We want a programmable robot arm that people build from plastic bricks, for ages 10 and up. It sells online to parents, clubs and schools: 20,000 kits a year, posted in pieces and built without tools. Our returns are snapped axles and stripped gears, because children grab a moving arm. It has to survive that, and being held back while it drives. It should photograph like a real arm with some shape to it, not a ladder of sticks.

It picks up something like a 40 mm wooden cube, up to 30 g, and sets it down elsewhere. It should turn round and round without an end stop, reach 230 mm from its turning axis, and go from lowest to highest in 12 seconds. A cup in the gripper mustn't tilt more than 10 degrees on the way. Switched off, the arm stays where it is. The base fits in 200 x 150 mm and the arm doesn't tip over; with batteries it weighs under 900 g. It runs at 9 V from AA cells and is programmed over USB. It must pass EN 71-1 and EN 62115.

The pieces must work with our brick range and be reusable in other builds: 10 mm pitch, peg holes 7.6 mm wide and about 4 mm deep with a 6.2 mm ring behind, cross axles 5.9 mm over 2.2 mm ribs, module 1 gears at 20 degrees. Factory cost should stay near 38 euros, for a price of 149. We have our own toolroom, moulding and packing, and regular suppliers for turned and stamped metal, springs, die casting, extrusion, printing, motors, cable and board assembly.

The designer's answer:

**What the arm has to do**

A 30 g load is only 0.3 N. The harder demands are endless turning, a gripper that keeps its slope, staying up without power, and children's hands. The brick pitch sets the geometry: every gear centre distance should be a multiple of 10 mm, so that the pieces stay useful in other builds.

For the boom I compare a single rigid arm with a parallelogram. A rigid arm would tip the gripper by its whole stroke, 70 degrees here. A wrist motor would cure that, but it adds a servo and a cable, and the cost aim has no room for it. So three links carry the forearm, each 135 mm between pivots: one driven below, two free above. The tower pivots lie 28.3 mm apart and the forearm pivots 30.4 mm, because both follow the brick grid, the lower forearm pivot by a half pitch. It is therefore not an exact parallelogram: the forearm slopes 33 degrees with the boom up and 39 with it down, a change of about 6.

The links are bowed, and the two upper ones carry smoky panels, for the looks the brief asks for. The bow costs some travel: about 5 degrees below the lowest position, the near link meets the gripper servo.

**Turning without a cable in the way**

A motor in the base would need sliding contacts or a cable that winds up. I let everything electric turn with the tower instead, so no cable runs between base and tower. An 80-tooth gear is pegged to the base, and a servo on the tower walks a 20-tooth pinion round it at 50 mm centres. The tower stands on the raised rim of that gear, which saves a bearing. Rim friction is about 0.67 kg x 9.8 x 0.25 x 36 mm = 0.06 N m. The servo gives 0.15 N m at stall, a third of it rated; through 4:1 and 85% that is 0.17 N m rated and 0.51 at stall.

A flanged centre axle passes up through the foot. A worm pushed on above the foot serves only as a collar, and a clip holds it, so the arm can be lifted by its tower.

The base is two plates, 160 x 120 mm together. They have no hole in the middle, so the axis stands 5 mm off it each way, 55 mm from the nearest edge. With the boom down, the load gives 30 g x 269 mm and the boom about 155 g x 135 mm, 29,000 g mm forward. The controller (90 g at 110 mm) and the cells with their holder and its cover (165 g at 50 mm) give 18,200 back. That leaves the centre of mass about 14 mm in front of the axis, and at rest no ballast is needed. A single plate would leave 35 mm to its edge, and the 82 mm gear would overhang it.

**Lifting, and staying up**

With the links level, the forearm, gripper and load (about 125 g) act at 135 mm and the links (about 60 g) at half that: 0.2 N m. Plain gears would let the boom sink when switched off. A worm on a 40-tooth gear, then 20 teeth on 60, holds it: the lead angle is atan(2/20) = 5.7 degrees, about half the friction angle. With one start the ratio would be 120:1 and the stroke would take 17 s. Two starts give 60:1, 8.3 degrees a second free and about 9.5 s for the stroke under load. With 22% through the worm and 85% through the spur pair, the shoulder has 0.56 N m rated.

At stall the servo would put 1.7 N m into the shoulder axle, which I estimate bears 0.9. So a slip clutch sits between servo and worm: four acetal fingers in the flutes of a hub. 4 x 2.9 N x 1.5 x 4.1 mm gives 0.07 N m, or 0.79 at the shoulder. A boom that is held back while it drives then clicks. The clutch does not help when a hand forces the boom, because the worm locks before the force reaches it.

The worm runs in a one-piece frame that also bears the gear's axle, so the mesh does not depend on how firmly a child pushed the pegs home. The other axles run in plain brick holes, 6.2 mm round 5.9 mm.

**Gripping**

A micro servo with metal gears turns a crank of 10 mm throw. A push rod moves a slider between two guide rods, and two links close both jaws together. At mid travel the fingertips stand about 90 mm apart. To hold 30 g with friction of 0.25 and a margin of two, each jaw presses 1.2 N. On a 40 mm cube that acts 69 mm from the jaw's pivot, while the slanting link has an arm of only about 6.6 mm: about 12.6 N a link and 0.2 N m at the crank. The servo stalls at 0.18, which leaves a margin of about 1.8, and is rated for only 0.06, so pinched loads are for short carries until pads and a jaw spring relieve it.

**Pieces and moulds**

At 20,000 kits, with many pieces repeated, injection moulding suits every plastic piece. The bricks are ABS, which keeps its size. Pegs, pinions, worms and clutch are acetal, for spring and low friction; the large gears are nylon 6, and the driving axles 30% glass-filled nylon. The controller box and panels are polycarbonate, and the tyre is TPE moulded over its wheel. Six copies of one curved half rod make all three links, so the bowed links cost one mould.

Hubs slide on an axle with 0.05 mm of play and grip it by two small pads, for pushing on by hand. The force, about 25 to 50 N, is still to be tested.

Servos, cells, holder, connectors and screws are bought. Six AA cells feed a main board with a 5 V converter, micro USB and a fuse; an expansion board above it carries the servo ports, buttons, knob and lamps. The holder has its own resettable 2 A fuse, but a short between neighbouring contacts would bypass it, at the ends or from beside the cells. So the holder is closed all round: each of its two clamps carries half a floor, and an ABS cover pegged on the clamps closes the upper end and the open sides. Only 2 mm lie between holder and controller, so the cover's walls are 1.2 mm thick. The leads are threaded through its roof before they are soldered to the holder. With all three servos stalled, 2.2 A x 5 V / (9 V x 0.9) draws 1.4 A. Only the gripper lead crosses the shoulder, lying loose between the links.

**Building it**

Servo units, gripper drive and controller come screwed together. The builder joins the plates, stands the centre axle in them, pegs the risers and the large gear on over it, lowers the foot over the centre axle and fits collar and clip. Then come the side frames and the head with its servos and worm drive, the lower link with its axles and gears, and the forearm on its three links. Controller and battery go on last. To change cells, the closed holder comes off its four pegs; then its cover is pulled off and the clamps slide apart.

**Check against the brief**

- 30 g: met at the shoulder (0.2 N m needed, 0.56 rated). At the gripper the margin of two is missed, about 1.8 with the servo at stall; only for short carries, to be tested. Soft fingertip pads must raise the friction to 0.5, which halves the torque to 0.1 N m, still over the rated 0.06, so carries stay short until the jaw spring takes at least 0.04 of it; to be tested on wood.
- 40 mm cube: missed from the desk. The jaws open wide enough, about 90 mm at mid travel, but they do not reach down to it; the cube needs a stand about 90 mm high. The forearm must be longer and hang steeper to bring the fingertips about 80 mm lower, just clear of the desk; length and angle, and the reach, shoulder load and balance that follow, have to be worked out.
- Reach 230 mm: met with the boom down, 269 mm to the grasp point; with the boom up it is 180.
- Tilt under 10 degrees: met, about 6.
- Endless turning: met, with no stop or cable between base and tower.
- Stroke in 12 s: met by calculation, about 9.5 s.
- Stays where it is when off: met by calculation for the boom, 5.7 degrees of lead against a friction angle of about 11, an estimate to be tested. No weight drives the upright swivel. Nothing locks the jaws, so they may let go of a load. A spring must close them, weak enough for the servo to open; to be worked out.
- Held back while it drives: shoulder clutch at 0.79 N m against an axle estimated at 0.9, a thin margin; the swivel has no clutch. Both to be tested with the clutches of the next point. The shoulder's teeth bear it: 0.79/0.03 = 26 N on 4.5 mm of face is about 18 MPa, and acetal takes about 60.
- Grabbed and forced by hand: missed at the shoulder. The worm locks, and boom and load already take 0.2 N m, so about 0.7/0.135 = 5 N pressed down at the end of the links brings the axle to its estimated limit. The clutch must sit behind the worm, in its 40-tooth gear if there is room, and slip at about 0.13 N m, which is 0.4 at the shoulder: twice the load, about half the axle's limit. There it also spares the wheel's axle, which a hand on the 70 mm wheel would otherwise bring to the same limit with 0.9/0.035 = 26 N. At the swivel a hand turns the servo's own gears backwards; to be tested. A clutch like the present one must go between that servo and its pinion, to keep those gears to 0.07 N m, half their stall. The pinion's axle then loses the stiff coupling that steadies its top; whether it needs a second bearing must be checked. At the jaws, about 2 N on one tip equals the servo's stall; its gears are to be tested, and a clutch put before the crank if they suffer.
- Base within 200 x 150 mm: met, 160 x 120. Tipping: met at rest, 14 mm against 55; missed under a push, as 7.9 N x 41/214 mm = 1.5 N down on the load tips it. A wider base within the size allowed, or ballast within the 125 g left, must be worked out with the longer forearm, then tested.
- Under 900 g: met by estimate, 775 g.
- 9 V from AA cells: met, 6 x 1.5 V. Brick fit: met, 10 mm pitch, holes 7.6 and 6.2 mm, axles 5.9 over 2.2, module 1. USB: met, by a micro USB socket on the main board. Its mouth lies 3 mm inside the box, so the window, 12 x 9.5 mm, lets in the plug's body of 10.6 x 8.5. Building without tools: no screws are left to the builder; the push-on forces are to be tested.
- EN 71-1 and EN 62115: to be tested.
- 38 euros: not costed; pieces, bought parts and packing must be priced, with the changes above. Hobby servos without added encoders, the passive wrist and the repeated bricks serve it.

Some weak spots stay open. Swivel and shoulder report no angle; they run by time and are set by eye at the start. How closely the cube then lands must be tested, and angle sensors added if it strays. The fingers stop about 90 mm above the desk, so until the forearm is changed the arm takes tall things or things on a stand. The shelf sweeps 155 mm behind the axis, well outside the base, and can press there with 0.51/0.155 = 3.3 N until the swivel has its clutch.

The model that follows doesn't have the longer forearm, the wider base or ballast, the two new clutches, the fingertip pads and the jaw spring yet. All of them must be done before we release the arm; the pads and the spring are to be settled in trials first.

design.py (build123d, millimetres) builds the pieces and their assembly, and ends with product, the parts list, where each made piece names the folder of its shop programs. Its other words: bodies: what moves as one, the first standing still; joins: how the copies of a body hold; joints: a tree, each at 0 in the pose drawn; loops: pins that close a linkage; couples: gears, screws, belts and cables; cables: drawn only; order: each copy with the way it comes from, and how far; show: about six seconds of the product at work; yearly: how many are made in a year; spec: the ratings, loads, sizes and flows of such a product; drives: what moves each axis; tools: tool points with their payload. Part 1 of 3:

FILE: design.py
"""Programmable brick robot arm: a swivelling tower, a parallelogram boom and a two-jaw gripper, built of moulded bricks."""

import math
from functools import cache

from build123d import *


# The brick system
PITCH = 10
WIDE, THICK = 9.9, 9.8  # section of a rod
HALF, EDGE = THICK / 2, PITCH / 2  # from the middle of a cell to its face, and to where the next cell begins
DRAFT, POCKET_DRAFT = 0.6, 1.5
MOUTH, RING, RING_LENGTH, RING_WAIST = 7.6, 6.2, 2, 0.5  # a hole has two mouths and a narrow ring between them, drafted to its waist
SEAT = (PITCH - RING_LENGTH) / 2  # how far a peg enters a cell
LEAD_IN, LAND, FLARE = 0.3, 2.8, 0.05  # chamfer of a peg; the longest seat without draft; draft of a short bore, a side
MOUTH_LEAD, THROAT, RAMP, GROOVE = 2.2, 2.8, 0.3, 7.72  # behind its throat a mouth has a groove of 1.6%, from which the core pin strips
LATCH_WINDOW = (3, 1.2)  # a slide cannot strip, so its holes have two windows in place of the groove
TUBE = 9.7  # outside of the wall round a hole
POCKET, POCKET_WIDE, POCKET_RIB = 3, 7.3, 3.4  # depth and span of the pockets between the tubes, and the rib that parts them
SOCKET_DEPTH = 7.5
PRESS, PLAY = 0.09, 0.25
PEG, PEG_BORE = MOUTH + PRESS, 5.4
BEAD, BEAD_WIDE, PEG_SLIT = GROOVE + PRESS, 2.4, (1.2, 3)  # the beads of a peg span 0.21 more than a throat: twice the moulding tolerance
SHANK, SHANK_BORE, BARB, BARB_LENGTH = RING - PLAY, 4, 6.9, 2.2  # split end of a snap peg
LOCK_SLIT, PIVOT_SLIT = (2.4, 6.8), (1.6, 7.7)  # width and depth, for 3.5% strain as the barbs pass a ring
AXLE, AXLE_RIB, AXLE_ROOT = 5.9, 2.2, 1
HUB_PLAY, GRIP_WIDE, GRIP_LAND, GRIP_RAMP = 0.05, 1.5, 1, 0.6  # a cross hole slides on its axle and grips it by two pads, so that a hand pushes it on
SOCKET_GRIP = 2  # the pads of a cross socket rise that far from its floor
AXLE_SHORT, AXLE_DRIVE, AXLE_WORM, AXLE_LONG, AXLE_JAW = 70, 76.5, 60, 110, 33
AXLE_HEAD, AXLE_SEAT = 2.6, 6.5  # the head of a jaw axle, and the depth of a cross socket
FLANGE, FLANGE_THICK = 7.2, 1.6  # lies in the mouth of a hole and stops an upright axle on its ring
CLIP, CLIP_BORE, CLIP_THICK, CLIP_GAP, CLIP_PLAY = 9, 5.2, 1.4, 1.2, 0.05  # a split ring that snaps 0.35 deep into the ribs of an axle
STUD_NECK, STUD_DISC = 3, 1.6
WALL, RIB = 1.6, 1.2
BLEND, ROOM_CORNER = WALL / 2, 1.2  # radius where two walls meet, and of the upright corners inside a shell
GATE_POST, GATE_ROOM = 2.6, 0.5  # the post by which the swivel gear is fed, and the room for a gate's vestige at the tip of a short peg

# Rods and frames, cell by cell: V hole, W hole with a side window, S cross hole, < > end socket, [ ] closed end socket,
# . and - an open and a closed cell of another run. A run is x, y, direction and cells.
SIDE = 2 * PITCH
ROD_11 = [(0, 0, 0, "V" * 11)]
ROD_5 = [(0, 0, 0, "V" * 5)]
ROD_3 = [(0, 0, 0, "V" * 3)]
ROUND_ROD_7 = [(0, 0, 0, "V" * 7)]
SOCKET_ROD_5 = [(0, 0, 0, "<VVV>")]
SOCKET_ROD_3 = [(0, 0, 0, "<V>")]
FOOT_ROD = [(0, 0, 0, "VS>")]
SLIDER_ROD = [(0, 0, 0, "VSVS>")]
JAW_ROD = [(0, 0, 0, "VSVSV")]
SQUARE_FRAME = [(-SIDE, -SIDE, 0, "[VVV]"), (-SIDE, SIDE, 0, "[VVV]"), (SIDE, -SIDE, 90, "-WWW-"), (-SIDE, SIDE, -90, "-WWW-")]
SIDE_FRAME = [(0, -SIDE, 0, "[" + "V" * 9), (0, SIDE, 0, "[" + "V" * 9), (0, -SIDE, 90, "-VVV-"), (9 * PITCH, -SIDE, 90, ".VVV.")]
DUAL_FRAME = [(0, -SIDE, 0, "VS" * 6 + ">"), (0, SIDE, 0, "VS" * 6 + ">"), (12 * PITCH, -SIDE, 90, "-VVV-"),
              *[(k * PITCH, -SIDE, 90, ".VVV.") for k in (0, 4, 8)]]  # the bar at the root and the two inner bars
KNUCKLE, KNUCKLE_PLATE = [(-PITCH, 0, 0, "VS")], 2.6
HANGER_DROP, HANGER_BAR = 10, 4
CLAMP_LUG, CLAMP_TOOTH, CLAMP_PLAY, CLAMP_FLOOR = 5, (3, 2.4, 3), 0.1, 1.2  # how far a lug reaches round the cell holder; width, reach and height of a tooth; thickness of the floor
ARC_RADIUS, ARC_STEP, ARC_HOLES = 135, 5, 13
ARC_ANGLE = ARC_STEP * (ARC_HOLES - 1)
CHORD = 2 * ARC_RADIUS * math.sin(math.radians(ARC_ANGLE / 2))
FINGER_ROOT, FINGER_BEND, FINGER_TIP, FINGER_EYE = 1, 15, 5, 4
FINGER_HOLE_Y = 7  # the hole in the bend lies along the finger's root, not square to the bend

# Base
PLATE_CELLS, PLATE_TOP, FOOT_HIGH, FOOT_LENGTHS = (8, 12), 7.9, 1.5, (40, 80)
CONNECTOR = (20, 10)

# Gears, module 1
MODULE, PRESSURE_ANGLE, BACKLASH, FACE = 1, 20, 0.2, 8
SWIVEL_TEETH, SHOULDER_TEETH, BLUE_TEETH, PINION_TEETH = 80, 60, 40, 20
TOOTH_BEVEL, GEAR_RIM, WEB_TOP, GEAR_RIBS = 3.5, 6, 2.4, 8
TRACK_TOP, TRACK_CLEAR = PITCH - HALF, 0.5  # the tower stands and slides on the swivel gear's rim, clear of the tubes round its holes
PINION_HUB, HUB_RELIEF, RELIEF_WALL, RELIEVED_HUB = 1.2, 9.4, 0.9, 11.6  # a pinion's hub is sunk on one side; four reliefs lie between the arms of a cross hole
GEAR_HOLES, SPLINED_HOLE_ANGLE, BLUE_EYES, EYE = 20, 270, 11, 2.4
WORM_PITCH_D, WORM_LENGTH, WORM_BACKLASH = 20, 29.8, 0.35
WORM_STARTS = 2
WORM_LEAD = WORM_STARTS * math.pi * MODULE
WORM_CORE, WORM_WEB, WORM_NOSE = 14.4, 2, 0.5  # its hub stands out at both ends and takes the thrust
FRAME_PLATE, FRAME_SHELF, FRAME_RIB, FRAME_SPAN = 2.4, 3.2, 7, (8, 12, 6.5)  # worm frame; its shelves reach that far before, behind and beyond the worm's axis
TYRE_D, TYRE_WIDE, RIM_D, RIM_WIDE, RIM_KEY = 70, 12, 52, 11, 2
TREAD_NOTCHES, TREAD_NOTCH, TYRE_SHOULDER = 32, 2.8, 3
DISC_D, DISC_THICK, DISC_KEY_ANGLE = 30, 5.9, 100
CRANK_THROW, CRANK_EYE, CRANK_EYES = 10, 3.4, [(10, 0), (-10, 0), (-9, 7), (-9, -7)]
CRANK_PAD, CRANK_POINTER, CRANK_POINTER_AT = (6.4, 0.5), (3, 1.2, 1.2), (8.8, 9)

# Shell panel: corners in the plane of its curved rod, with their height above it
PANEL_WALL, PANEL_HOLES, PANEL_EDGE = 1.8, (5, 9), (3.6, 10.1)
PANEL_FRONT = [(104, -2, 0), (102, 13, 8), (96, 29, 11)]
PANEL_REAR = [(43, -10, 0), (48, -1, 4), (54, 12, 13)]
PANEL_LUGS, LUG_THICK, LUG_REACH = (0.2, 0.78), 5, 9

# Micro hobby servo, 22.8 x 12.2 case with a 21-tooth spline of 4.8; z = 0 is the underside of its ears
SERVO_LENGTH, SERVO_WIDE, SERVO_AXIS, SERVO_UP, SERVO_DOWN = 22.8, 12.2, 6.1, 6.8, 15.9
SERVO_EARS, SERVO_EAR_THICK, SERVO_EAR_PITCH, SERVO_EAR_HOLE = 32.3, 2.5, 27.8, 2
SERVO_COLLAR, SERVO_COLLAR_HIGH, SERVO_CAP, SERVO_LEAD_Z = 11.6, 4, 5.6, -11.9
SPLINE, SPLINE_HIGH, SPLINE_TEETH, SPLINE_TOOTH = 4.8, 3, 21, (0.25, 0.3)
SERVO_MID = SERVO_AXIS - SERVO_LENGTH / 2
SERVO_SCREWS = [SERVO_MID - SERVO_EAR_PITCH / 2, SERVO_MID + SERVO_EAR_PITCH / 2]
SPLINE_TOP = SERVO_UP + SERVO_COLLAR_HIGH + SPLINE_HIGH
SCREW, PILOT, SCREW_CLEAR, SCREW_BOSS, SCREW_WELL = 2.2, 1.75, 2.5, 4.6, 3  # tapping screw ST2.2
EAR_THREAD, EAR_PILOT = 1.9, 1.5  # tapping screw ST1.9
EAR_SCREW, COVER_SCREW, CRANK_SCREW = 8, 13, 6  # lengths
EAR_BORE = EAR_SCREW - SERVO_EAR_THICK + 0.6

# Housing of a continuous servo: the output points to +z, the studs lie at z = 0
HOUSING, TAIL_END, TAIL_WIDE, HOUSING_BOTTOM = 29.8, -41, 20, -15
HOUSING_SEAM, HOUSING_EARS_Z = -7, -8.8
DOME_X, DOME_WIDE, DOME_BOTTOM = (-19, HOUSING / 2), 18, -26.6
TAIL_STUD = (-36, -5)
COVER_SCREWS = [(11.5, 11.5), (11.5, -11.5), (-27, 0)]
LEAD_SLOT, LEAD_GRIP = (4, 6), 0.9  # the lead is laid into an open slot of the cover, where a tongue of the housing grips it
COUPLING_D, COUPLING_FLANGE, COUPLING_FLOOR = 8.6, 10.6, 6.5
# Slip clutch of the shoulder servo: the ridges of four spring fingers lie in the flutes of a hub
CLUTCH_TOP, CLUTCH_BORE, FLUTES, FLUTE_ROOT, FLUTE_LENGTH = 10, 4.4, 8, 3.7, 3
CLUTCH_FINGERS, CLUTCH_FINGER, CLUTCH_SPRING, CLUTCH_PRELOAD, CLUTCH_PIN, CLUTCH_DISC = 4, (1.6, 3.2), 16, 0.2, 3, (12.8, 2)
CLUTCH_ROOT = CLUTCH_TOP + CLUTCH_SPRING
BRACKET_REAR, BRACKET_EARS_Z = 18.4, -6
BRACKET_HOLE, BRACKET_HOLES = 6.4, (8, 21.2, 4, 2)

# Controller: x runs to the rear, y away from the socket rings, z = 0 is its underside
BOX, BOX_HIGH, BOX_CORNER, BOX_WALL, BOX_CHAMFER = (66, 96), 31, 5, 1.8, 3
SEAM_Z, SEAM_DIP, SEAM_DIP_WIDE = 21, 5, (12, 22)
BOX_RINGS, RING_Z, RING_OUT, SIDE_RING_Y = 5, 5, 2, 35
LID_RING_Z, LID_STEP = BOX_HIGH - EDGE, 3  # the rings of the lid lie in a step along each side
GUIDE, GUIDE_DROP, GUIDES_AT = 1.3, 2, (24, 41.5)  # ribs that lead the lid into the tray
BOX_SOCKETS = [(x, y) for x in (-20, 20) for y in (-25, 15)]
BOX_SCREWS = [(x, y) for x in (-25, 25) for y in (-35, 35)]
BOX_SCREW, BOX_SCREW_LENGTH, BOX_PILOT, BOX_CLEAR, BOX_BOSS, BOX_WELL, WELL_FLOOR, BOARD_LEDGE = 2.9, 9.5, 2.45, 3.2, 6, 6, 2, 6
BOARD, BOARD_THICK, BOARD_CORNER, MAIN_Z, STACK = (58, 88), 1.6, 3, 6.5, 11  # the pins of the ports end 1.8 below the top of the lid
SHIELD_Z = MAIN_Z + BOARD_THICK + STACK
SHIELD_TOP = SHIELD_Z + BOARD_THICK
SHIELD_NOTCH = (12, 15)  # room for the supply socket
STACK_PLACES, STACK_PINS = [(-26, 0), (26, 0)], 10
PIN_PITCH, PIN, PIN_LENGTH, HEADER_BAR = 2.54, 0.64, 6, 2.5  # pin header, 2.54 mm
PIN_TAIL, PIN_HOLE, CONTACT, CONTACT_FLOOR = 3, 1, 1, 2  # solder tail and its hole; a socket's contact, and where it begins
STACK_WAYS = [(x, y + (k - (STACK_PINS - 1) / 2) * PIN_PITCH) for x, y in STACK_PLACES for k in range(STACK_PINS)]
SERVO_PORTS = [(x, y) for y in (-14, -7) for x in (-17, 0, 17)]
I2C_PORTS = [(-17, 1), (17, 1)]
PLUG, PLUG_KEY, PORT_SLOT = (7.8, 2.6, 18), 0.9, 3.2  # three-pin servo plug with a long housing, keyed on its signal side
BUTTONS, BUTTON_D, BUTTON_PROUD = [(-19, 24), (19, 24), (0, 36)], 9, 1
BUTTON_STROKE, BUTTON_PLAY, BUTTON_BORE, BUTTON_SKIRT, KNOB_FLANGE = 0.5, 0.4, 8.8, 2, 1.2
SWITCH, SWITCH_HIGH, SWITCH_CASE, PLUNGER, CLICK = 6, 4.3, 3.5, 3.5, 0.25  # tactile switch 6 x 6 x 4.3
KNOB_AT, KNOB_D, KNOB_PROUD, KNOB_FLUTES, KNOB_CORE, KNOB_DISH = (0, 23), 8, 8, 4, 4.3, (13, 0.5)
POT, POT_HIGH, POT_ROTOR, POT_HEXAGON, POT_TURN = 10.3, 4.8, 3.5, 2.05, 235  # potentiometer PT-10, whose rotor has a hexagon hole
LAMPS, LID_SOCKETS = {"Green": (-10, -37), "Yellow": (0, -37), "Red": (10, -37)}, [(-20, -23), (20, -23)]
LAMP_D, LAMP_HIGH, LAMP_FLANGE, LAMP_LEAD, LAMP_LEAD_HOLE = 5, 8.6, (5.8, 1), (0.5, 4), 0.9  # 5 mm LED
BUZZER_AT, VENT, GRILLE = (0, -23), 1.3, (3, 3, 4, 3)
VENTS = [(0, 8), (-8, 27), (18, 34)]
JACK_X, JACK, JACK_AXIS, JACK_PLUG, JACK_PIN = 15, (9, 14.2, 11), 6.5, 5.5, 2.1  # barrel socket 5.5 x 2.1
JACK_LEADS, JACK_LEAD_HOLE = [(0, -13.7), (0, -7.7), (-4.7, -10.7)], 1.6  # from its mouth
USB_X, USB_AXIS, USB_WINDOW = -15, 1.3, (12, 9.5)  # takes the 10.6 x 8.5 body of a micro USB plug
USB_SOCKET, USB_MOUTH, USB_TONGUE = (7.5, 5, 2.6), (6.9, 4.4, 1.9), (3.6, 4, 0.6)  # micro USB socket, type B
POWER_X, POWER_SWITCH, POWER_AXIS, POWER_LEVER, POWER_TRAVEL = 0, (8.6, 4.4, 4.7), 2.4, (2, 4), 2  # slide switch OS102011MA1Q
POWER_LUGS, POWER_LUG_HOLE = 8.2, 1.5
CAP, CAP_PROUD, CAP_FLANGE = 5, 3, (10, 8, 1.2)  # its cap

# Holder for six AA cells (IEC LR6)
CELL_D, CELL_BAY, CELL_LIP, CELL_LENGTH, CELL_PIP = 14.3, 14.6, 2.8, 50.3, (5.1, 1.2)
HOLDER, HOLDER_PLATE, CELL_PITCH, CELL_SPRING = (46, 29.8, 56), 1.5, (15, 15.2), 2.4
RIVET_HIGH = HOLDER[2] - 2 * HOLDER_PLATE - CELL_SPRING - CELL_LENGTH
EYELET, EYELET_BORE = [(2.5, 0), (2.5, 0.6), (1.3, 0.6), (1.3, HOLDER_PLATE)], 1.6  # a contact is riveted through the end plate
CELL_PLACES = [(i * CELL_PITCH[0], j * CELL_PITCH[1] / 2) for i in (-1, 0, 1) for j in (-1, 1)]
COVER_ROOM, COVER_HOLE = 0.6, 2.4  # room round the holder at the foot of its cover, which the draft narrows to 0.1; hole for a lead

# The build. On the tower x runs to the rear and y across; on the forearm x runs up toward the servo.
SWIVEL_AT, SWIVEL_ANGLE = (5, -5), 48
RISER_Z, GEAR_Z, FOOT_Z, HEAD_Z, AXLE_Z = 13, 23, 33, 143, 173
SERVO_X, SERVO_Z, WORM_Y = 50, 103, 40
CENTRE_AXLE_Z, RETAINER_Z, PINION_Z = 1, FOOT_Z + SIDE, GEAR_Z + 0.5  # the pinion runs 1.6 above the risers
RISER_PEGS, CROSS_ROD_X = 40, 30  # the pegs under the risers, and the rod under the cell holder
SHELF_X, SHELF_ROD_X = 130, 80
LOWER_PIVOT, UPPER_PIVOT, WHEEL_X, WHEEL_Y, WHEEL_AXLE_Y = (-20, AXLE_Z), (0, 193), 20, -41.5, -64
LOWER_Y, NEAR_Y, FAR_Y = 10, -10, 30
BOOM_ANGLE, WHEEL_TURN = 131, 4 * 360 / PINION_TEETH
LOWER_LOCKS, UPPER_LOCKS = (2, 3, 8, 11), (3, 10)
KNUCKLE_PIVOT = (10, -10)
HANGER_PIVOT = (-20, -EDGE - HANGER_DROP)
JAW_X, GUIDE_X, END_ROD_X, CRANK_X = -90, -70, 40, 60
PUSH_LENGTH, LINK_LENGTH, JAW_LENGTH, GRASP = 90, 40, 50, 65
SLIDER_FRONT, SLIDER_REAR = -40, 20  # its cross rods, from the pin of the push rod
CONTROLLER_AT, HOLDER_X = (110, 5, 158), 50


# Features that the bricks share

UPRIGHT = (Align.CENTER, Align.CENTER, Align.MIN)


def spun(points, blends=()):
    """A solid of revolution about z, from its (radius, z) outline; the corners listed as blends are rounded."""
    with BuildPart() as solid:
        with BuildSketch(Plane.XZ) as section:
            Polygon(*points, align=None)
            for r, z in blends:
                fillet(section.vertices().sort_by_distance((r, z, 0))[0], BLEND)
        revolve(axis=Axis.Z)
    return solid.part


def both_sides(half):
    """Points of an outline above z = 0, followed by their mirror images."""
    return half + [(r, -z) for r, z in reversed(half)]


def level_face(part, z):
    """The largest flat face at that height."""
    return part.faces().filter_by(Plane.XY).filter_by_position(Axis.Z, z - 0.01, z + 0.01).sort_by(SortBy.AREA)[-1]


def facing(x, y, angle, z=0):
    """A place whose z axis lies flat and points along the angle."""
    return Location((x, y, z), (0, 0, angle)) * Location(Plane.YZ)


def throat(depth, lead=2 * LEAD_IN, flare=0.14):
    """Outline of a plain peg hole that opens toward +z on the face of a cell whose middle is the origin."""
    return [(0, EDGE), (MOUTH / 2 + flare, EDGE), (MOUTH / 2, EDGE - lead), (MOUTH / 2, EDGE - depth)]


def mouth(land=True):
    """The same with the groove into which the beads of a peg snap; without a land it is drafted right down to its throat."""
    entry = throat(THROAT, MOUTH_LEAD, FLARE) if land else throat(THROAT, THROAT, 2 * FLARE)[:-1]
    return entry + [(GROOVE / 2, EDGE - THROAT - RAMP), (MOUTH / 2, EDGE - THROAT - 2.5 * RAMP), (MOUTH / 2 - 0.01, EDGE - SEAT)]


@cache
def lattice_hole(grooved=True):
    half = (mouth() if grooved else throat(SEAT, THROAT, FLARE)) + [(RING / 2 + 0.02, RING_LENGTH / 2)]
    return spun(half + [(RING / 2, RING_WAIST)] + [(r, -z) for r, z in reversed(half)])


@cache
def plain_socket():
    return spun(throat(SEAT) + [(0, EDGE - SEAT)])


@cache
def end_socket():
    floor = EDGE - SOCKET_DEPTH
    return spun(throat(SEAT) + [(RING / 2, EDGE - SEAT), (RING / 2, floor), (0, floor)])


@cache
def cross_hole():
    return spun(throat(PITCH) + [(0, -EDGE)])


@cache
def latch_window():
    """Pierces the wall of a hole that lies flat, from above and below, where the beads of a peg come to rest."""
    wide, long = LATCH_WINDOW
    with BuildPart() as window:
        with Locations((0, 0, EDGE - THROAT - long / 2)):
            Box(wide, PITCH, long)
    return window.part


@cache
def side_window():
    """A round window in the face of a cell, through which the tube shows."""
    with BuildPart() as window:
        Cylinder(MOUTH / 2, PITCH / 2, align=(Align.CENTER, Align.CENTER, Align.MIN))
        Cylinder(TUBE / 2 - 0.05, PITCH, rotation=(90, 0, 0), mode=Mode.SUBTRACT)
    return window.part


def slit(size, tip, way):
    """A drafted slit along x that runs into a peg from its tip, up or down."""
    with BuildPart() as gap:
        with BuildSketch(Plane.XY.offset(tip)):
            Rectangle(PITCH, size[0])
        extrude(amount=way * size[1], taper=DRAFT)
    return gap.part


@cache
def peg_end(root, solid=False, drafted=False):
    """A peg from its root to its tip, which enters a cell at z = 0, with a bead at +y and at -y.
    A hollow one is slit into two legs; a solid one clears the throat but for two ribs, and presses the hole oval."""
    tip, outer, inner = SEAT - 0.1, PEG / 2, 0 if solid else PEG_BORE / 2
    foot = [(inner - FLARE, root), (outer + FLARE, root), (outer, MOUTH_LEAD)] if drafted else [(inner, root), (outer, root)]
    with BuildPart() as beads:
        add(spun([(PEG - BEAD / 2, THROAT - RAMP), (BEAD / 2, THROAT + RAMP), (PEG - BEAD / 2, tip - LEAD_IN)]))
        Box(BEAD_WIDE, PITCH, PITCH, mode=Mode.INTERSECT)
    with BuildPart() as peg:
        add(spun([*foot, (outer, tip - LEAD_IN), (outer - LEAD_IN, tip), (inner, tip)]))
        if solid:
            with BuildSketch(Plane.XY.offset(root)):
                Circle(MOUTH / 2 - FLARE)
                Rectangle(BEAD_WIDE + 0.2, PITCH)
            extrude(amount=PITCH, mode=Mode.INTERSECT)
        else:
            add(slit(PEG_SLIT, tip, -1), mode=Mode.SUBTRACT)
        add(beads.part)
    return peg.part


def boss(drafted=False):
    """A hollow peg on the +z face of a cell whose middle is the origin; drafted where the mould opens along it."""
    return Pos(0, 0, EDGE) * peg_end(-0.4, drafted=drafted)


@cache
def stud():
    """A closed peg along z from a face at z = 0, with a neck that is cored from +y and from -y."""
    with BuildPart() as peg:
        with Locations(Location((0, 0, EDGE - HALF), (0, 0, 90))):
            add(peg_end(-0.6, solid=True))
        with BuildSketch(Plane.YZ):
            Polygon((STUD_NECK / 2, 0.5), (PEG, 0.4), (PEG, SEAT - STUD_DISC + 0.1), (STUD_NECK / 2, SEAT - STUD_DISC), align=None)
            Polygon((0, SEAT), (PEG, SEAT - 0.1), (PEG, SEAT + 1), (0, SEAT + 1), align=None)
            mirror(about=Plane.YZ)
        extrude(amount=PEG, both=True, mode=Mode.SUBTRACT)
    return peg.part


def cross(grow=0.0):
    """Section of a cross axle."""
    with BuildSketch() as section:
        Rectangle(PITCH, AXLE_RIB + grow)
        Rectangle(AXLE_RIB + grow, PITCH)
        fillet(section.vertices().sort_by_distance((0, 0, 0))[:4], AXLE_ROOT - grow / 2)
        Circle((AXLE + grow) / 2, mode=Mode.INTERSECT)
    return section.sketch


def grip_pads(low, high):
    """Two pads in the ends of opposite arms of a cross hole. They press on the axle from low to high, and have a ramp at each end."""
    crest, foot = (AXLE - PRESS) / 2, AXLE / 2 + HUB_PLAY
    with BuildPart() as pads:
        add(spun([(foot, low - GRIP_RAMP), (foot, high + GRIP_RAMP), (crest, high), (crest, low)]))
        with BuildSketch(Plane.XY.offset(low - GRIP_RAMP)):
            Rectangle(PITCH, GRIP_WIDE)
        extrude(amount=PITCH, mode=Mode.INTERSECT)
    return pads.part


@cache
def axle_hole(length):
    """A cross hole that grips an axle in its middle, about z = 0, with a lead-in at each end."""
    with BuildPart() as hole:
        extrude(cross(HUB_PLAY), amount=length / 2, both=True)
        add(grip_pads(-GRIP_LAND / 2, GRIP_LAND / 2), mode=Mode.SUBTRACT)
        for side in (-1, 1):
            add(spun([(0, side * length / 2), (AXLE / 2 + LEAD_IN, side * length / 2), (AXLE / 2 - 0.2, side * (length / 2 - 0.5)), (0, side * (length / 2 - 0.5))]))
    return hole.part


def cells(runs, kinds):
    """The places of all cells of those kinds; x lies along the run."""
    return [Location((x, y, 0), (0, 0, angle)) * Pos(k * PITCH, 0) for x, y, angle, row in runs for k, kind in enumerate(row) if kind in kinds]


def side_openings(runs):
    """Places of the cross holes, end sockets and windows, each with z pointing out of the brick."""
    crosses = [place * facing(0, 0, 90 if place.position.Y > 1 else -90) for place in cells(runs, "S")]
    sockets = [place * facing(0, 0, 180) for place in cells(runs, "<[")] + [place * facing(0, 0, 0) for place in cells(runs, ">]")]
    return crosses, sockets, [place * facing(0, 0, -90) for place in cells(runs, "W")]


def slab(outline, from_middle, taper=DRAFT):
    """As thick as a rod, and drafted from its lower face or, where the mould parts through bosses, from its middle."""
    with BuildPart() as solid:
        for start, amount in ((0, HALF), (0, -HALF)) if from_middle else ((-HALF, THICK),):
            extrude(Pos(0, 0, start) * outline, amount=amount, taper=taper)
    return solid.part


def brick(outline, runs, openings=(), windows=(), bosses=()):
    """A rod or frame: a drafted slab, pocketed from both faces, with the holes of its cells."""
    strips, tubes = [], []
    for x, y, angle, row in runs:
        for k, kind in enumerate(row):
            place, before, after = Location((x, y, 0), (0, 0, angle)) * Pos(k * PITCH, 0), row[k - 1:k] if k else "", row[k + 1:k + 2]
            if kind in "VW." and after and after in "VW.":
                for side in (1,) if kind == "W" else (-1, 1):
                    strips.append((place * Pos(PITCH / 2, side * (POCKET_WIDE + POCKET_RIB) / 4), PITCH, (POCKET_WIDE - POCKET_RIB) / 2))
            elif kind in "S<>":
                back, on = ({"V": PITCH, "": MOUTH / 2}.get(neighbour, (PITCH - RIB) / 2) for neighbour in (before, after))
                strips.append((place * Pos((on - back) / 2, 0), on + back, MOUTH))
                tubes.append((place * facing(0, 0, 90), MOUTH) if kind == "S" else (place * facing((on - back) / 2, 0, 0), on + back))
    with BuildSketch() as pockets:
        for place, length, width in strips:
            with Locations(place):
                Rectangle(length, width)
        with Locations(*cells(runs, "VW")):
            Circle(TUBE / 2, mode=Mode.SUBTRACT)
    with BuildPart() as cored:
        extrude(Pos(0, 0, HALF) * pockets.sketch, amount=-POCKET, taper=POCKET_DRAFT)
        extrude(Pos(0, 0, -HALF) * pockets.sketch, amount=POCKET, taper=POCKET_DRAFT)
        for place, length in tubes:
            with Locations(place):
                Cylinder(TUBE / 2 - 0.05, length + 0.4, mode=Mode.SUBTRACT)
    crosses, sockets, side_windows = side_openings(runs)
    latches = [*sockets, *crosses, *[place * Rot(180, 0, 0) for place in crosses]]
    with BuildPart() as body:
        add(slab(outline, bool(bosses)))
        for opening in openings:
            add(slab(opening, bool(bosses), -DRAFT), mode=Mode.SUBTRACT)
        for places, feature, mode in ((bosses, boss(), Mode.ADD), ([Location()], cored.part, Mode.SUBTRACT), (cells(runs, "V"), lattice_hole(), Mode.SUBTRACT),
                                      (cells(runs, "W"), lattice_hole(False), Mode.SUBTRACT),  # the wall behind a window is too thin for a groove
                                      (crosses, cross_hole(), Mode.SUBTRACT), (sockets, end_socket(), Mode.SUBTRACT), (latches, latch_window(), Mode.SUBTRACT),
                                      ([*windows, *side_windows], side_window(), Mode.SUBTRACT)):
            if places:
                with Locations(*places):
                    add(feature, mode=mode)
    return body.part


def span(first, last, across=1, round_ends=False):
    """Outline round the cells from first to last along x, that many cells across."""
    length, width = (last - first) * PITCH + WIDE, (across - 1) * PITCH + WIDE
    with BuildSketch() as outline:
        with Locations(((first + last) * PITCH / 2, 0)):
            SlotOverall(length, width) if round_ends else Rectangle(length, width)
    return outline.sketch


def opening(first, last):
    """The window of a frame between its bars at those cells."""
    with BuildSketch() as window:
        with Locations(((first + last) * PITCH / 2, 0)):
            Rectangle((last - first) * PITCH - WIDE, 2 * SIDE - WIDE)
    return window.sketch


def rod_ends(count):
    return [facing(0, 0, 180), facing((count - 1) * PITCH, 0, 0)]


ROOT_BOSS = [facing(0, 0, 180) * Rot(0, 0, 90)]
LEVER_BOSSES = [facing(x, 0, 90) for x in (0, SIDE)]
SIDE_FRAME_BOSSES = [facing(9 * PITCH, y, 0) for y in (-SIDE, SIDE)]
DUAL_FRAME_BOSSES = [facing(0, y, 180) for y in (-SIDE, SIDE)]
HANGER_BOSSES = [facing(x, -PITCH / 2, 90) for x in (-PITCH, PITCH)]
CLAMP_TEETH, CLAMP_TOOTH_Z = [SIDE + side * CELL_PITCH[0] / 2 for side in (-1, 1)], CLAMP_FLOOR - HALF + HOLDER_PLATE + CLAMP_PLAY
FINGER_EYE_AT = (PITCH / 2, FINGER_BEND - math.sqrt(FINGER_BEND ** 2 - (PITCH / 2 - FINGER_ROOT) ** 2))
FINGER_BOSS = facing(PITCH / 2, 0, 180)
FINGER_SOCKET = facing(FINGER_ROOT + FINGER_BEND, FINGER_BEND + FINGER_TIP - PITCH / 2, 90)
FINGER_CROSS = facing(FINGER_ROOT + math.sqrt(FINGER_BEND ** 2 - (FINGER_BEND - FINGER_HOLE_Y) ** 2), FINGER_HOLE_Y, 0)


# Rods and frames

def make_rod_11():
    return brick(span(0, 10), ROD_11)


def make_rod_5():
    return brick(span(0, 4), ROD_5, windows=rod_ends(5))


def make_rod_3():
    return brick(span(0, 2), ROD_3, windows=rod_ends(3))


def make_round_rod_7():
    return brick(span(0, 6, round_ends=True), ROUND_ROD_7)


def make_jaw_lever():
    with BuildSketch() as outline:
        add(span(0, 2))
        fillet(outline.vertices().group_by(Axis.Y)[0], WIDE / 2)
    return brick(outline.sketch, ROD_3, bosses=LEVER_BOSSES)


def make_socket_rod_5():
    return brick(span(0, 4), SOCKET_ROD_5)


def make_socket_rod_3():
    return brick(span(0, 2), SOCKET_ROD_3)


def make_foot_rod():
    return brick(span(0, 2), FOOT_ROD, bosses=ROOT_BOSS)


def make_slider_rod():
    return brick(span(0, 4), SLIDER_ROD, bosses=ROOT_BOSS)


def make_jaw_rod():
    return brick(span(0, 4), JAW_ROD, bosses=ROOT_BOSS)


def make_square_frame():
    return brick(span(-2, 2, 5), SQUARE_FRAME, [opening(-2, 2)])


def make_side_frame():
    return brick(span(0, 9, 5), SIDE_FRAME, [opening(0, 9)], bosses=SIDE_FRAME_BOSSES)


def make_dual_frame():
    return brick(span(0, 12, 5), DUAL_FRAME, [opening(k, k + 4) for k in (0, 4, 8)], bosses=DUAL_FRAME_BOSSES)


def make_flat_rod():
    with BuildPart() as rod:
        extrude(span(0, 4, round_ends=True), amount=HALF, taper=DRAFT)
        with BuildSketch(Plane.XY.offset(HALF)):
            with Locations((SIDE, 0)):
                Rectangle(2 * SIDE, MOUTH)
            with Locations(*cells(ROD_5, "V")):
                Circle(TUBE / 2, mode=Mode.SUBTRACT)
        extrude(amount=-POCKET, taper=POCKET_DRAFT, mode=Mode.SUBTRACT)
        with Locations(*[place * Rot(180, 0, 0) * Pos(0, 0, -HALF) for place in cells(ROD_5, "V")]):
            add(spun(mouth() + [(MOUTH / 2 - FLARE, 0), (0, 0)]), mode=Mode.SUBTRACT)
    return rod.part


def make_holder_clamp():
    """A rod beside the cell holder: a lug goes round each end, two teeth reach over the bottom plate between the cells, and half a floor lies under it."""
    wide, reach, high = CLAMP_TOOTH
    with BuildSketch() as outline:
        add(span(0, 4))
        with Locations((SIDE, WIDE / 2)):
            Rectangle(2 * SIDE + WIDE, CLAMP_LUG, align=(Align.CENTER, Align.MIN))
            Rectangle(HOLDER[0] + 2 * CLAMP_PLAY, CLAMP_LUG, align=(Align.CENTER, Align.MIN), mode=Mode.SUBTRACT)
    with BuildPart() as clamp:
        add(brick(outline.sketch, ROD_5))
        with BuildSketch(*[Plane.YZ.offset(x) for x in CLAMP_TEETH]):
            with Locations((WIDE / 2, CLAMP_TOOTH_Z)):
                Polygon((-0.2, 0), (reach - LEAD_IN, 0), (reach, LEAD_IN), (reach - 0.1, high / 2), (-0.2, high), align=None)
        extrude(amount=wide / 2, both=True)
        with BuildSketch(Plane.XY.offset(-HALF)):  # the floor is open below each tooth, where the mould reaches through
            with Locations((SIDE, WIDE / 2 - 0.2)):
                Rectangle(2 * SIDE + WIDE - 0.2, SIDE - CLAMP_PLAY - WIDE / 2 + 0.2, align=(Align.CENTER, Align.MIN))
            with Locations(*[(x, WIDE / 2 - 0.2) for x in CLAMP_TEETH]):
                Rectangle(wide + 2 * CLAMP_PLAY, reach + CLAMP_PLAY + 0.2, align=(Align.CENTER, Align.MIN), mode=Mode.SUBTRACT)
        extrude(amount=CLAMP_FLOOR)
    return clamp.part


def make_battery_cover():
    """Stands on both clamps at z = 0 and closes the upper end and the open sides of the cell holder, whose leads pass through its roof."""
    roof, length, width = HOLDER[2] + CLAMP_FLOOR - THICK + PLAY, HOLDER[0] + 2 * COVER_ROOM, HOLDER[1] + 2 * COVER_ROOM
    with BuildPart() as cover:
        with BuildSketch():
            RectangleRounded(length + 2 * RIB, width + 2 * RIB, ROOM_CORNER + RIB)
        extrude(amount=roof + RIB, taper=DRAFT)
        with BuildSketch():  # a flange over each clamp
            Rectangle(2 * SIDE, 2 * SIDE + WIDE - 0.2)
        extrude(amount=WALL, taper=DRAFT)
        with BuildSketch():
            RectangleRounded(length, width, ROOM_CORNER)
        extrude(amount=roof, taper=DRAFT, mode=Mode.SUBTRACT)
        with Locations((0, 0, roof)), GridLocations(0, CELL_PITCH[1], 1, 2):
            Cylinder(COVER_HOLE / 2, PITCH, mode=Mode.SUBTRACT)
        with Locations(*[Location((x, y, PITCH - HALF), (180, 0, 0)) for x in (-PITCH, PITCH) for y in (-SIDE, SIDE)]):
            add(boss(drafted=True))
    return cover.part


def make_knuckle():
    """Plugs into a cross hole of the forearm frame and carries a pivot below it."""
    with BuildPart() as knuckle:
        add(mirror(brick(span(-1, 0), KNUCKLE), Plane.XY, mode=Mode.PRIVATE))
        with BuildSketch(Plane.XY.offset(HALF)):
            with Locations((0, PITCH / 2)):
                Rectangle(WIDE - 0.2, PITCH + WIDE - 0.2)
            with Locations((MOUTH / 2, 0)):
                Rectangle(PITCH, MOUTH, align=(Align.MAX, Align.CENTER), mode=Mode.SUBTRACT)
        extrude(amount=KNUCKLE_PLATE, taper=DRAFT)
        with BuildSketch(Plane.XY.offset(HALF)):
            with Locations((0, PITCH)):
                Rectangle(PITCH, PITCH)
        extrude(amount=0.05, mode=Mode.SUBTRACT)
        with Locations(Location((0, PITCH, PITCH), (180, 0, 0))):
            add(boss(drafted=True))
    return knuckle.part


def hanger_outline():
    with BuildSketch() as outline:
        Polygon((-1.5 * WIDE, -0.1), (-1.5 * WIDE, -HANGER_BAR), (-WIDE / 2, -HANGER_DROP - WIDE / 2), (WIDE / 2, -HANGER_DROP - WIDE / 2), (1.5 * WIDE, -HANGER_BAR), (1.5 * WIDE, -0.1), align=None)
    return outline.sketch


def make_hanger():
    """Plugs under the forearm frame and carries the pivot of the lower link."""
    with BuildSketch() as pockets:
        offset(hanger_outline(), -WALL)
        with Locations((0, -HANGER_DROP)):
            Circle(TUBE / 2, mode=Mode.SUBTRACT)
            Rectangle(2 * TUBE, TUBE / 2, align=(Align.CENTER, Align.MAX), mode=Mode.SUBTRACT)
    with BuildPart() as hanger:
        add(slab(hanger_outline(), True))
        for side in (-1, 1):
            extrude(Pos(0, 0, side * HALF) * pockets.sketch, amount=-side * POCKET, taper=POCKET_DRAFT, mode=Mode.SUBTRACT)
        with Locations((0, -HANGER_DROP)):
            add(lattice_hole(), mode=Mode.SUBTRACT)
        with Locations(*HANGER_BOSSES):
            add(boss())
    return hanger.part


def arc_point(index, radius=ARC_RADIUS):
    """Where a hole of the curved rod lies; the first is the origin and the last lies on +x."""
    angle = math.radians(index * ARC_STEP - ARC_ANGLE / 2)
    return CHORD / 2 + radius * math.sin(angle), ARC_RADIUS * math.cos(math.radians(ARC_ANGLE / 2)) - radius * math.cos(angle)


def make_curved_rod():
    """Half as thick as a rod: two of them, back to back, make a link of the boom."""
    holes = [arc_point(k) for k in range(ARC_HOLES)]
    path = ThreePointArc(holes[0], holes[ARC_HOLES // 2], holes[-1])
    with BuildPart() as rod:
        with BuildSketch():
            SlotArc(path, WIDE)
        extrude(amount=HALF, taper=DRAFT)
        with BuildSketch(Plane.XY.offset(HALF)):
            SlotArc(path, MOUTH)
            with Locations(*holes):
                Circle(TUBE / 2, mode=Mode.SUBTRACT)
        extrude(amount=-POCKET, taper=POCKET_DRAFT, mode=Mode.SUBTRACT)
        with Locations(*holes):
            add(lattice_hole(), mode=Mode.SUBTRACT)
    return rod.part


def finger_band(width, start, end):
    """The outline along the finger's bent middle line, from x = start to y = end."""
    reach = FINGER_ROOT + FINGER_BEND
    with BuildSketch() as band:
        with Locations((FINGER_ROOT, FINGER_BEND)):
            Circle(FINGER_BEND + width / 2)
            Circle(FINGER_BEND - width / 2, mode=Mode.SUBTRACT)
            Rectangle(2 * reach, 2 * reach, align=(Align.MIN, Align.MAX), mode=Mode.INTERSECT)
        if start < FINGER_ROOT:
            with Locations((start, 0)):
                Rectangle(FINGER_ROOT - start, width, align=(Align.MIN, Align.CENTER))
        if end > FINGER_BEND:
            with Locations((reach, FINGER_BEND)):
                Rectangle(width, end - FINGER_BEND, align=(Align.CENTER, Align.MIN))
    return band.sketch


def finger_hole():
    return spun([(0, PITCH), (MOUTH / 2, PITCH), (MOUTH / 2, 0), (FINGER_EYE / 2, -2), (FINGER_EYE / 2, -1.5 * PITCH), (0, -1.5 * PITCH)])


def make_finger():
    with BuildSketch() as pockets:
        add(finger_band(MOUTH, FINGER_ROOT, FINGER_BEND))
        with Locations(FINGER_EYE_AT):
            Circle(TUBE / 2, mode=Mode.SUBTRACT)
            Rectangle(PITCH, 2 * PITCH, align=(Align.MAX, Align.CENTER), mode=Mode.SUBTRACT)
    with BuildPart() as cored:
        for side in (-1, 1):
            extrude(Pos(0, 0, side * HALF) * pockets.sketch, amount=-side * POCKET, taper=POCKET_DRAFT)
        with Locations(FINGER_CROSS):
            Cylinder(TUBE / 2 - 0.05, 3 * PITCH, mode=Mode.SUBTRACT)
    with BuildPart() as finger:
        add(slab(finger_band(WIDE, 0.05, FINGER_BEND + FINGER_TIP), True))
        add(cored.part, mode=Mode.SUBTRACT)
        with Locations(FINGER_BOSS):
            add(boss())
        with Locations(FINGER_EYE_AT):
            add(lattice_hole(), mode=Mode.SUBTRACT)
        with Locations(FINGER_CROSS):
            add(finger_hole(), mode=Mode.SUBTRACT)
        with Locations(FINGER_SOCKET):
            add(plain_socket(), mode=Mode.SUBTRACT)
    return finger.part


def make_base_plate():
    across, along = PLATE_CELLS
    size = [count * PITCH - 0.1 for count in PLATE_CELLS]
    star = PITCH - POCKET_RIB
    with BuildPart() as plate:
        with BuildSketch(Plane.XY.offset(FOOT_HIGH)):
            RectangleRounded(*size, 1)
        extrude(amount=PLATE_TOP - FOOT_HIGH, taper=DRAFT)
        with BuildSketch():
            with GridLocations(0, size[1] - RIB, 1, 2):
                Rectangle(FOOT_LENGTHS[0], RIB)
            with GridLocations(size[0] - RIB, 0, 2, 1):
                Rectangle(RIB, FOOT_LENGTHS[1])
        extrude(amount=FOOT_HIGH)
        with BuildSketch(Plane.XY.offset(PLATE_TOP)):
            with GridLocations(PITCH, PITCH, across + 1, along + 1):
                Rectangle(star, star)
            Rectangle((across - 1) * PITCH + MOUTH, (along - 1) * PITCH + MOUTH, mode=Mode.INTERSECT)
            with GridLocations((across - 1) * PITCH + star, (along - 1) * PITCH + star, 2, 2):
                Rectangle(star, star, mode=Mode.SUBTRACT)
            with GridLocations(PITCH, PITCH, across, along):
                Circle(TUBE / 2, mode=Mode.SUBTRACT)
        extrude(amount=-POCKET, taper=POCKET_DRAFT, mode=Mode.SUBTRACT)
        with Locations((0, 0, PLATE_TOP - HALF)), GridLocations(PITCH, PITCH, across, along):
            add(spun(mouth(land=False) + [(RING / 2 + FLARE, EDGE - SEAT), (RING / 2 - 0.01, -RING_LENGTH), (0, -RING_LENGTH)]), mode=Mode.SUBTRACT)
    return plate.part


def make_base_connector():
    ledge, pin = PLATE_TOP + 0.1 - SEAT, (RING + PRESS) / 2
    top = ledge + 1
    with BuildPart() as connector:
        with BuildSketch():
            RectangleRounded(*CONNECTOR, 2)
        extrude(amount=FOOT_HIGH)
        with GridLocations(PITCH, 0, 2, 1):  # slit pins whose beads hook over the ledge of a hole
            add(spun([(SHANK_BORE / 2 - FLARE, FOOT_HIGH), (pin, FOOT_HIGH), (pin, ledge), (pin + 0.12, ledge + RAMP), (RING / 2 - 0.1, top), (SHANK_BORE / 2, top)]))
            add(slit(PEG_SLIT, top, -1), mode=Mode.SUBTRACT)
            add(spun([(pin, FOOT_HIGH), (pin + 0.2, FOOT_HIGH - 0.45), (pin + 0.6, FOOT_HIGH - 0.45), (pin + 0.8, FOOT_HIGH)]), mode=Mode.SUBTRACT)
    return connector.part


# Pegs and axles

SHORT_TIP = SEAT - GATE_ROOM


def make_short_peg():
    with BuildPart() as peg:
        for turn in (0, 180):
            add(peg_end(0), rotation=(turn, 0, 0))
        add(spun(both_sides([(0, SHORT_TIP), (PEG / 2 - LEAD_IN, SHORT_TIP), (PEG / 2 + LEAD_IN, SHORT_TIP - 2 * LEAD_IN)])), mode=Mode.INTERSECT)
    return peg.part


def peg_bore(tip):
    """Outline of the drafted bore of a snap peg, from its tip to its head."""
    seat = RING_LENGTH / 2
    return [(SHANK_BORE / 2 - (seat - tip) / 90, tip), (SHANK_BORE / 2, seat + 1), (PEG_BORE / 2 - 0.1, seat + 2), (PEG_BORE / 2, HALF)]


def snap_peg(grip, gap):
    """The head seats in the mouth of the cell at the origin; two crescent barbs catch behind a ring, grip further down, and let go over a 45 degree ramp."""
    seat, shank, proud = RING_LENGTH / 2, SHANK / 2, (BARB - SHANK) / 2
    catch = seat - grip + 0.1
    crest, tip = catch - proud, catch - BARB_LENGTH
    with BuildPart() as peg:
        add(spun([(0, HALF), (PEG / 2, HALF), (PEG / 2, seat + LEAD_IN), (PEG / 2 - LEAD_IN, seat), (shank, seat), (shank, crest), (shank - 0.1, tip), (0, tip)]))
        with GridLocations(0, 2 * proud, 1, 2):
            add(spun([(0, catch + 0.1), (shank - proud - 0.1, catch + 0.1), (shank, crest), (shank, crest - LEAD_IN), (shank - proud - 0.2, tip), (0, tip)]))
        add(spun([(0, tip), *peg_bore(tip), (0, HALF)]), mode=Mode.SUBTRACT)
        add(slit(gap, tip, 1), mode=Mode.SUBTRACT)
    return peg.part


def make_lock_peg():
    return snap_peg(RING_LENGTH, LOCK_SLIT)


def make_pivot_peg():
    return snap_peg(PITCH + RING_LENGTH + 0.1, PIVOT_SLIT)


def cross_axle(length):
    with BuildPart() as axle:
        extrude(cross(), amount=length)
        add(spun([(0, 0), (AXLE / 2 - 0.5, 0), (AXLE, AXLE / 2 + 0.5), (AXLE, length - AXLE / 2 - 0.5), (AXLE / 2 - 0.5, length), (0, length)]), mode=Mode.INTERSECT)
    return axle.part


def make_short_axle():
    return cross_axle(AXLE_SHORT)


def stopped_axle(length, flanges, clip_z):
    """A cross axle with flanges, each by its diameter and its underside, and a groove for the clip at that height."""
    low, high = clip_z - CLIP_PLAY, clip_z + CLIP_THICK + CLIP_PLAY
    with BuildPart() as axle:
        add(cross_axle(length))
        for across, z in flanges:
            with Locations((0, 0, z)):
                Cylinder(across / 2, FLANGE_THICK, align=UPRIGHT)
        add(spun([(CLIP_BORE / 2, low), (AXLE, low), (AXLE, high), (CLIP_BORE / 2, high)]), mode=Mode.SUBTRACT)
    return axle.part


CENTRE_CLIP_Z = RETAINER_Z + WORM_LENGTH / 2 + CLIP_PLAY - CENTRE_AXLE_Z
DRIVE_CLIP_Z = FACE / 2 - PINION_HUB - CLIP_PLAY - CLIP_THICK


def make_centre_axle():
    """Its flanges are caught between the base plate and the middle riser, and its clip holds down the worm that retains the tower."""
    seam, reach = RISER_Z - EDGE - CENTRE_AXLE_Z, SEAT - 0.1
    return stopped_axle(AXLE_SHORT, [(FLANGE, seam - reach), (FLANGE, seam + reach - FLANGE_THICK)], CENTRE_CLIP_Z)


def make_drive_axle():
    """Stands by its flange on the ring of the foot's cross rod. The pinion lies between a shoulder, which passes that ring, and a clip."""
    ring = FOOT_Z + PITCH + RING_LENGTH / 2 - (PINION_Z - FACE / 2)
    return stopped_axle(AXLE_DRIVE, [(AXLE, FACE / 2 + HALF - LEAD_IN), (FLANGE, ring)], DRIVE_CLIP_Z)


def make_worm_axle():
    return cross_axle(AXLE_WORM)


def make_long_axle():
    return cross_axle(AXLE_LONG)


def make_jaw_axle():
    """Its collar snaps into the mouth of the upper jaw rod."""
    with BuildPart() as axle:
        add(cross_axle(AXLE_JAW))
        with Locations(Location((0, 0, HALF - EDGE), (0, 0, 90))):
            add(peg_end(SEAT - AXLE_HEAD, solid=True))
    return axle.part


def make_axle_clip():
    with BuildPart() as clip:
        with BuildSketch():
            Circle(CLIP / 2)
            Circle(CLIP_BORE / 2, mode=Mode.SUBTRACT)
            Rectangle(CLIP, CLIP_GAP, align=(Align.MIN, Align.CENTER), mode=Mode.SUBTRACT)
        extrude(amount=CLIP_THICK)
    return clip.part


# Gears, worm and wheel

def tooth_outline(teeth, deep):
    """Involute teeth, one of them on +x; below the root circle the gaps run straight on to the radius deep."""
    pitch = MODULE * teeth / 2
    base = pitch * math.cos(math.radians(PRESSURE_ANGLE))
    involute = lambda r: math.sqrt(max(r / base, 1) ** 2 - 1) - math.acos(min(base / r, 1))
    half = lambda r: (math.pi * MODULE - BACKLASH) / (4 * pitch) + involute(pitch) - involute(r)
    low, high = max(base, pitch - MODULE), pitch + MODULE
    point = lambda r, a: (r * math.cos(a), r * math.sin(a))
    with BuildLine() as tooth:
        for side in (-1, 1):
            Line(point(deep, side * half(low)), point(low, side * half(low)))
            ThreePointArc(*[point(r, side * half(r)) for r in (low, pitch, high)])
        Line(point(high, -half(high)), point(high, half(high)))
        Line(point(deep, half(low)), point(deep, math.tau / teeth - half(low)))
    with BuildSketch() as outline:
        make_face([Rot(0, 0, k * 360 / teeth) * edge for k in range(teeth) for edge in tooth.edges()])
    return outline.sketch


def tube_on_web(outside=TUBE, top=HALF, bottom=-HALF, web=WEB_TOP - WALL):
    """A hub or eye that tapers away from the web."""
    return spun([(0, bottom), (outside / 2 - 0.1, bottom), (outside / 2, web), (outside / 2 - 0.1, top), (0, top)])


def spokes(count, radius, z, height):
    """Drafted ribs from the hub to the rim, standing that high on the web at z."""
    with BuildPart() as ribs:
        with BuildSketch(Plane.YZ) as section:
            Polygon((-RIB / 2, z), (RIB / 2, z), (RIB / 2 - 0.1, z + height), (-RIB / 2 + 0.1, z + height), align=None)
        rib = extrude(section.sketch, amount=radius, dir=(1, 0, 0), mode=Mode.PRIVATE)
        with PolarLocations(0, count):
            add(rib)
    return ribs.part


def gear_front(teeth, drop=0.0):
    """All that lies behind a gear's domed front, which falls from the hub to the rim."""
    hub, rim = TUBE / 2, MODULE * (teeth / 2 + 1) - GEAR_RIM
    centre = (HALF + WEB_TOP) / 2 - ((rim - 1.2) ** 2 - hub ** 2) / (2 * (HALF - WEB_TOP))
    with BuildPart() as dome:
        with BuildSketch(Plane.XZ):
            with Locations((0, centre - drop)):
                Circle(math.hypot(hub, HALF - centre))
            with Locations((0, HALF - drop)):
                Rectangle(rim + 1.3, 2 * PITCH, align=(Align.MIN, Align.MAX), mode=Mode.INTERSECT)
        revolve(axis=Axis.Z)
    return dome.part


def hub_reliefs(face):
    """Four pockets between the arms of a cross hole, down from that height."""
    with BuildPart() as reliefs:
        with BuildSketch(Plane.XY.offset(face)):
            Circle(HUB_RELIEF / 2)
            for turn in (0, 90):
                Rectangle(PITCH, AXLE_RIB + 2 * RELIEF_WALL, rotation=turn, mode=Mode.SUBTRACT)
        extrude(amount=-POCKET, taper=DRAFT)
    return reliefs.part

def gear(teeth, holes=(), eyes=(), tube_top=HALF, hub=TUBE):
    """A spur gear whose teeth run on over a bevel on the domed front; the back is ribbed."""
    tip, root, face = MODULE * (teeth / 2 + 1), MODULE * (teeth / 2 - 1.25), FACE / 2
    rim, web = tip - GEAR_RIM, WEB_TOP - WALL
    with BuildPart() as ring:
        extrude(tooth_outline(teeth, rim + 1.5), amount=face, both=True)
        add(spun([(rim + 1.3, -face), (tip + 1, -face), (tip + 1, face - TOOTH_BEVEL - 1), (tip - TOOTH_BEVEL, face), (rim + 1.3, face)]), mode=Mode.INTERSECT)
    with BuildPart() as ribs:
        add(spokes(GEAR_RIBS, rim + 1.25, HALF, -FACE))
        add(gear_front(teeth, WALL / 2), mode=Mode.INTERSECT)
    with BuildPart() as wheel:
        add(gear_front(teeth))
        add(gear_front(teeth, WALL), mode=Mode.SUBTRACT)
        add(spun([(rim - 1, WEB_TOP - 1), (rim + 1, web), (rim + 1.15, -face), (root, -face), (root, face - TOOTH_BEVEL), (rim + 1.7, face), (rim, face), (rim - 1.4, WEB_TOP - 0.3)]))
        add(ribs.part)
        add(tube_on_web(hub, HALF - 1, web=HALF - WALL))
        if holes:
            with Locations(*holes):
                add(tube_on_web(top=tube_top, web=WEB_TOP))
                add(lattice_hole(), mode=Mode.SUBTRACT)
        if eyes:
            with Locations(*eyes):
                add(tube_on_web(2 * EYE, WEB_TOP + 0.1, -face, WEB_TOP))
                Cylinder(EYE / 2, PITCH, mode=Mode.SUBTRACT)
        add(axle_hole(THICK), mode=Mode.SUBTRACT)
        add(ring.part)
    return wheel.part


def round_about(radius, angles):
    return [(radius * math.cos(math.radians(a)), radius * math.sin(math.radians(a))) for a in angles]


SWIVEL_HOLES = [(i * GEAR_HOLES, j * GEAR_HOLES) for i in (-1, 0, 1) for j in (-1, 0, 1) if i or j]
SWIVEL_GATE = round_about(PITCH, [360 / GEAR_RIBS])[0]
SHOULDER_HOLES = round_about(GEAR_HOLES, [*range(45, 360, 90), SPLINED_HOLE_ANGLE])


def make_swivel_gear():
    rim = MODULE * (SWIVEL_TEETH / 2 + 1) - GEAR_RIM
    with BuildPart() as wheel:
        add(gear(SWIVEL_TEETH, SWIVEL_HOLES, tube_top=HALF - TRACK_CLEAR))
        add(spun([(rim, FACE / 2), (rim + 1.7, FACE / 2), (rim + 1.6, TRACK_TOP), (rim + 0.1, TRACK_TOP)]))
        with Locations(SWIVEL_GATE):  # on a rib of the back; its end hangs free between two risers, whichever way the gear is pegged on
            add(screw_boss(HALF - WALL / 2, -HALF, GATE_POST))
    return wheel.part


def make_shoulder_gear():
    with BuildPart() as wheel:
        add(gear(SHOULDER_TEETH, SHOULDER_HOLES, hub=RELIEVED_HUB))
        with BuildSketch(Plane.XY.offset(RING_LENGTH / 2)):
            with Locations(SHOULDER_HOLES[-1]), PolarLocations(MOUTH / 2, 8):
                Circle(RIB / 2)
        extrude(amount=POCKET)
        add(hub_reliefs(HALF), mode=Mode.SUBTRACT)
    return wheel.part


def make_blue_gear():
    return gear(BLUE_TEETH, eyes=round_about(BLUE_EYES, range(0, 360, 90)))


def make_pinion():
    root = MODULE * (PINION_TEETH / 2 - 1.25)
    with BuildPart() as pinion:
        extrude(tooth_outline(PINION_TEETH, root), amount=FACE / 2, both=True)
        for side, floor in ((-1, -WALL / 2), (1, WALL / 2)):
            add(spun([(0, floor), (root - WALL, floor), (root - WALL + 0.1, side * FACE / 2), (0, side * FACE / 2)]), mode=Mode.SUBTRACT)
        add(tube_on_web(bottom=-PINION_HUB, web=0))
        add(axle_hole(THICK), mode=Mode.SUBTRACT)
    return pinion.part


def make_worm():
    """Right-handed; a groove crosses +x at z = 0."""
    pitch, end = WORM_PITCH_D / 2, WORM_LENGTH / 2
    tip, root, slope = pitch + MODULE, pitch - 1.25 * MODULE, math.tan(math.radians(PRESSURE_ANGLE))
    half = lambda r: (math.pi * MODULE / 2 + WORM_BACKLASH) / 2 + (r - pitch) * slope
    with BuildPart() as groove:
        with BuildSketch(Plane.XZ):
            Polygon((root, -half(root)), (tip + 0.2, -half(tip + 0.2)), (tip + 0.2, half(tip + 0.2)), (root, half(root)), align=None)
        sweep(path=Helix(WORM_LEAD, WORM_LEAD, pitch, mode=Mode.PRIVATE), is_frenet=True)
    turns = math.ceil(end / (math.pi * MODULE)) + 1
    with BuildPart() as worm:
        blank = [(0, end), (TUBE / 2, end), (TUBE / 2 + 1, end - WORM_NOSE), (root - 0.2, end - WORM_NOSE), (tip, end - WORM_NOSE - 1.5)]
        add(spun(blank + [(r, -z) for r, z in reversed(blank)]), rotation=(0, 0, 60))
        for k in range(-turns - WORM_STARTS, turns):
            with Locations((0, 0, k * math.pi * MODULE)):
                add(groove.part, mode=Mode.SUBTRACT)
        for side in (-1, 1):
            add(spun([(TUBE / 2 - 0.2, side * end), (WORM_CORE / 2, side * end), (WORM_CORE / 2 - 0.3, side * WORM_WEB / 2), (TUBE / 2, side * WORM_WEB / 2)]), mode=Mode.SUBTRACT)
        add(axle_hole(WORM_LENGTH), mode=Mode.SUBTRACT)
        for side in (-1, 1):  # the bore is relieved beyond the grip in its middle
            add(spun([(0, side * HALF), (MOUTH / 2 - 0.2, side * HALF), (MOUTH / 2 - 0.05, side * end), (0, side * end)]), mode=Mode.SUBTRACT)
    return worm.part


WORM_AT = (SERVO_X - WHEEL_X, 0, SIDE + PITCH - WORM_Y)
FRAME_BOSSES = [(0, -PITCH), (0, PITCH), (WORM_AT[0], HEAD_Z - AXLE_Z), (WORM_AT[0] - SIDE, HEAD_Z - AXLE_Z)]


def make_worm_frame():
    """Plugs into the far frames by four bosses. It bears the worm at both ends and the wheel axle (at the origin) beside its gear, so the forces of the mesh stay in one piece."""
    before, behind, beyond = FRAME_SPAN
    inner, back, bore = WORM_LENGTH / 2 + 0.1, HALF - FRAME_PLATE, (AXLE + PLAY) / 2
    top, foot, front, rear = inner + FRAME_SHELF, HEAD_Z - AXLE_Z - HALF, WORM_AT[0] - before, WORM_AT[0] + behind + FRAME_PLATE
    with BuildPart() as frame:
        with BuildSketch(Plane.XY.offset(HALF)):
            Polygon((-HALF, top + 0.1), (-HALF, -top - 0.1), (PITCH - HALF, foot), (rear + 0.1, foot), (rear + 0.1, top + 0.1), align=None)
        extrude(amount=-FRAME_PLATE, taper=DRAFT)
        with BuildSketch(Plane.XY.offset(back)):  # two shelves and the wall that ties them
            with Locations((front, 0)):
                Rectangle(rear - front, 2 * top, align=(Align.MIN, Align.CENTER))
                Rectangle(before + behind, 2 * inner, align=(Align.MIN, Align.CENTER), mode=Mode.SUBTRACT)
        extrude(amount=WORM_AT[2] - beyond - back, taper=DRAFT)
        with BuildSketch(Plane.XY.offset(back)):  # ribs from the shelves to the wheel axle's bearing
            Rectangle(WALL, 2 * inner + FRAME_SHELF + WALL)
            with GridLocations(0, 2 * inner + FRAME_SHELF, 1, 2):
                Rectangle(front + 1, WALL, align=(Align.MIN, Align.CENTER))
            Rectangle(WORM_AT[0] - behind, WALL, align=(Align.MIN, Align.CENTER))
        extrude(amount=-FRAME_RIB, taper=DRAFT)
        add(screw_boss(back, -HALF, TUBE))
        floor = level_face(frame, back)
        fillet(floor.edges() + frame.edges().filter_by_position(Axis.X, WORM_AT[0] + behind, WORM_AT[0] + behind + 0.15).filter_by_position(Axis.Z, WORM_AT[2], 0), FRAME_PLATE / 2)
        with Locations(*FRAME_BOSSES):
            add(boss(drafted=True))
        add(spun([(0, -HALF), (bore, -HALF), (bore, LAND - HALF), (bore + 0.1, HALF - 2 * LEAD_IN), (bore + 2 * LEAD_IN, HALF), (0, HALF)]), mode=Mode.SUBTRACT)
        with Locations(Location(WORM_AT, (90, 0, 0))):
            add(spun([(0, -top), (bore, -top), (bore, top - 2 * LEAD_IN), (bore + 2 * LEAD_IN, top), (0, top)]), mode=Mode.SUBTRACT)
    return frame.part
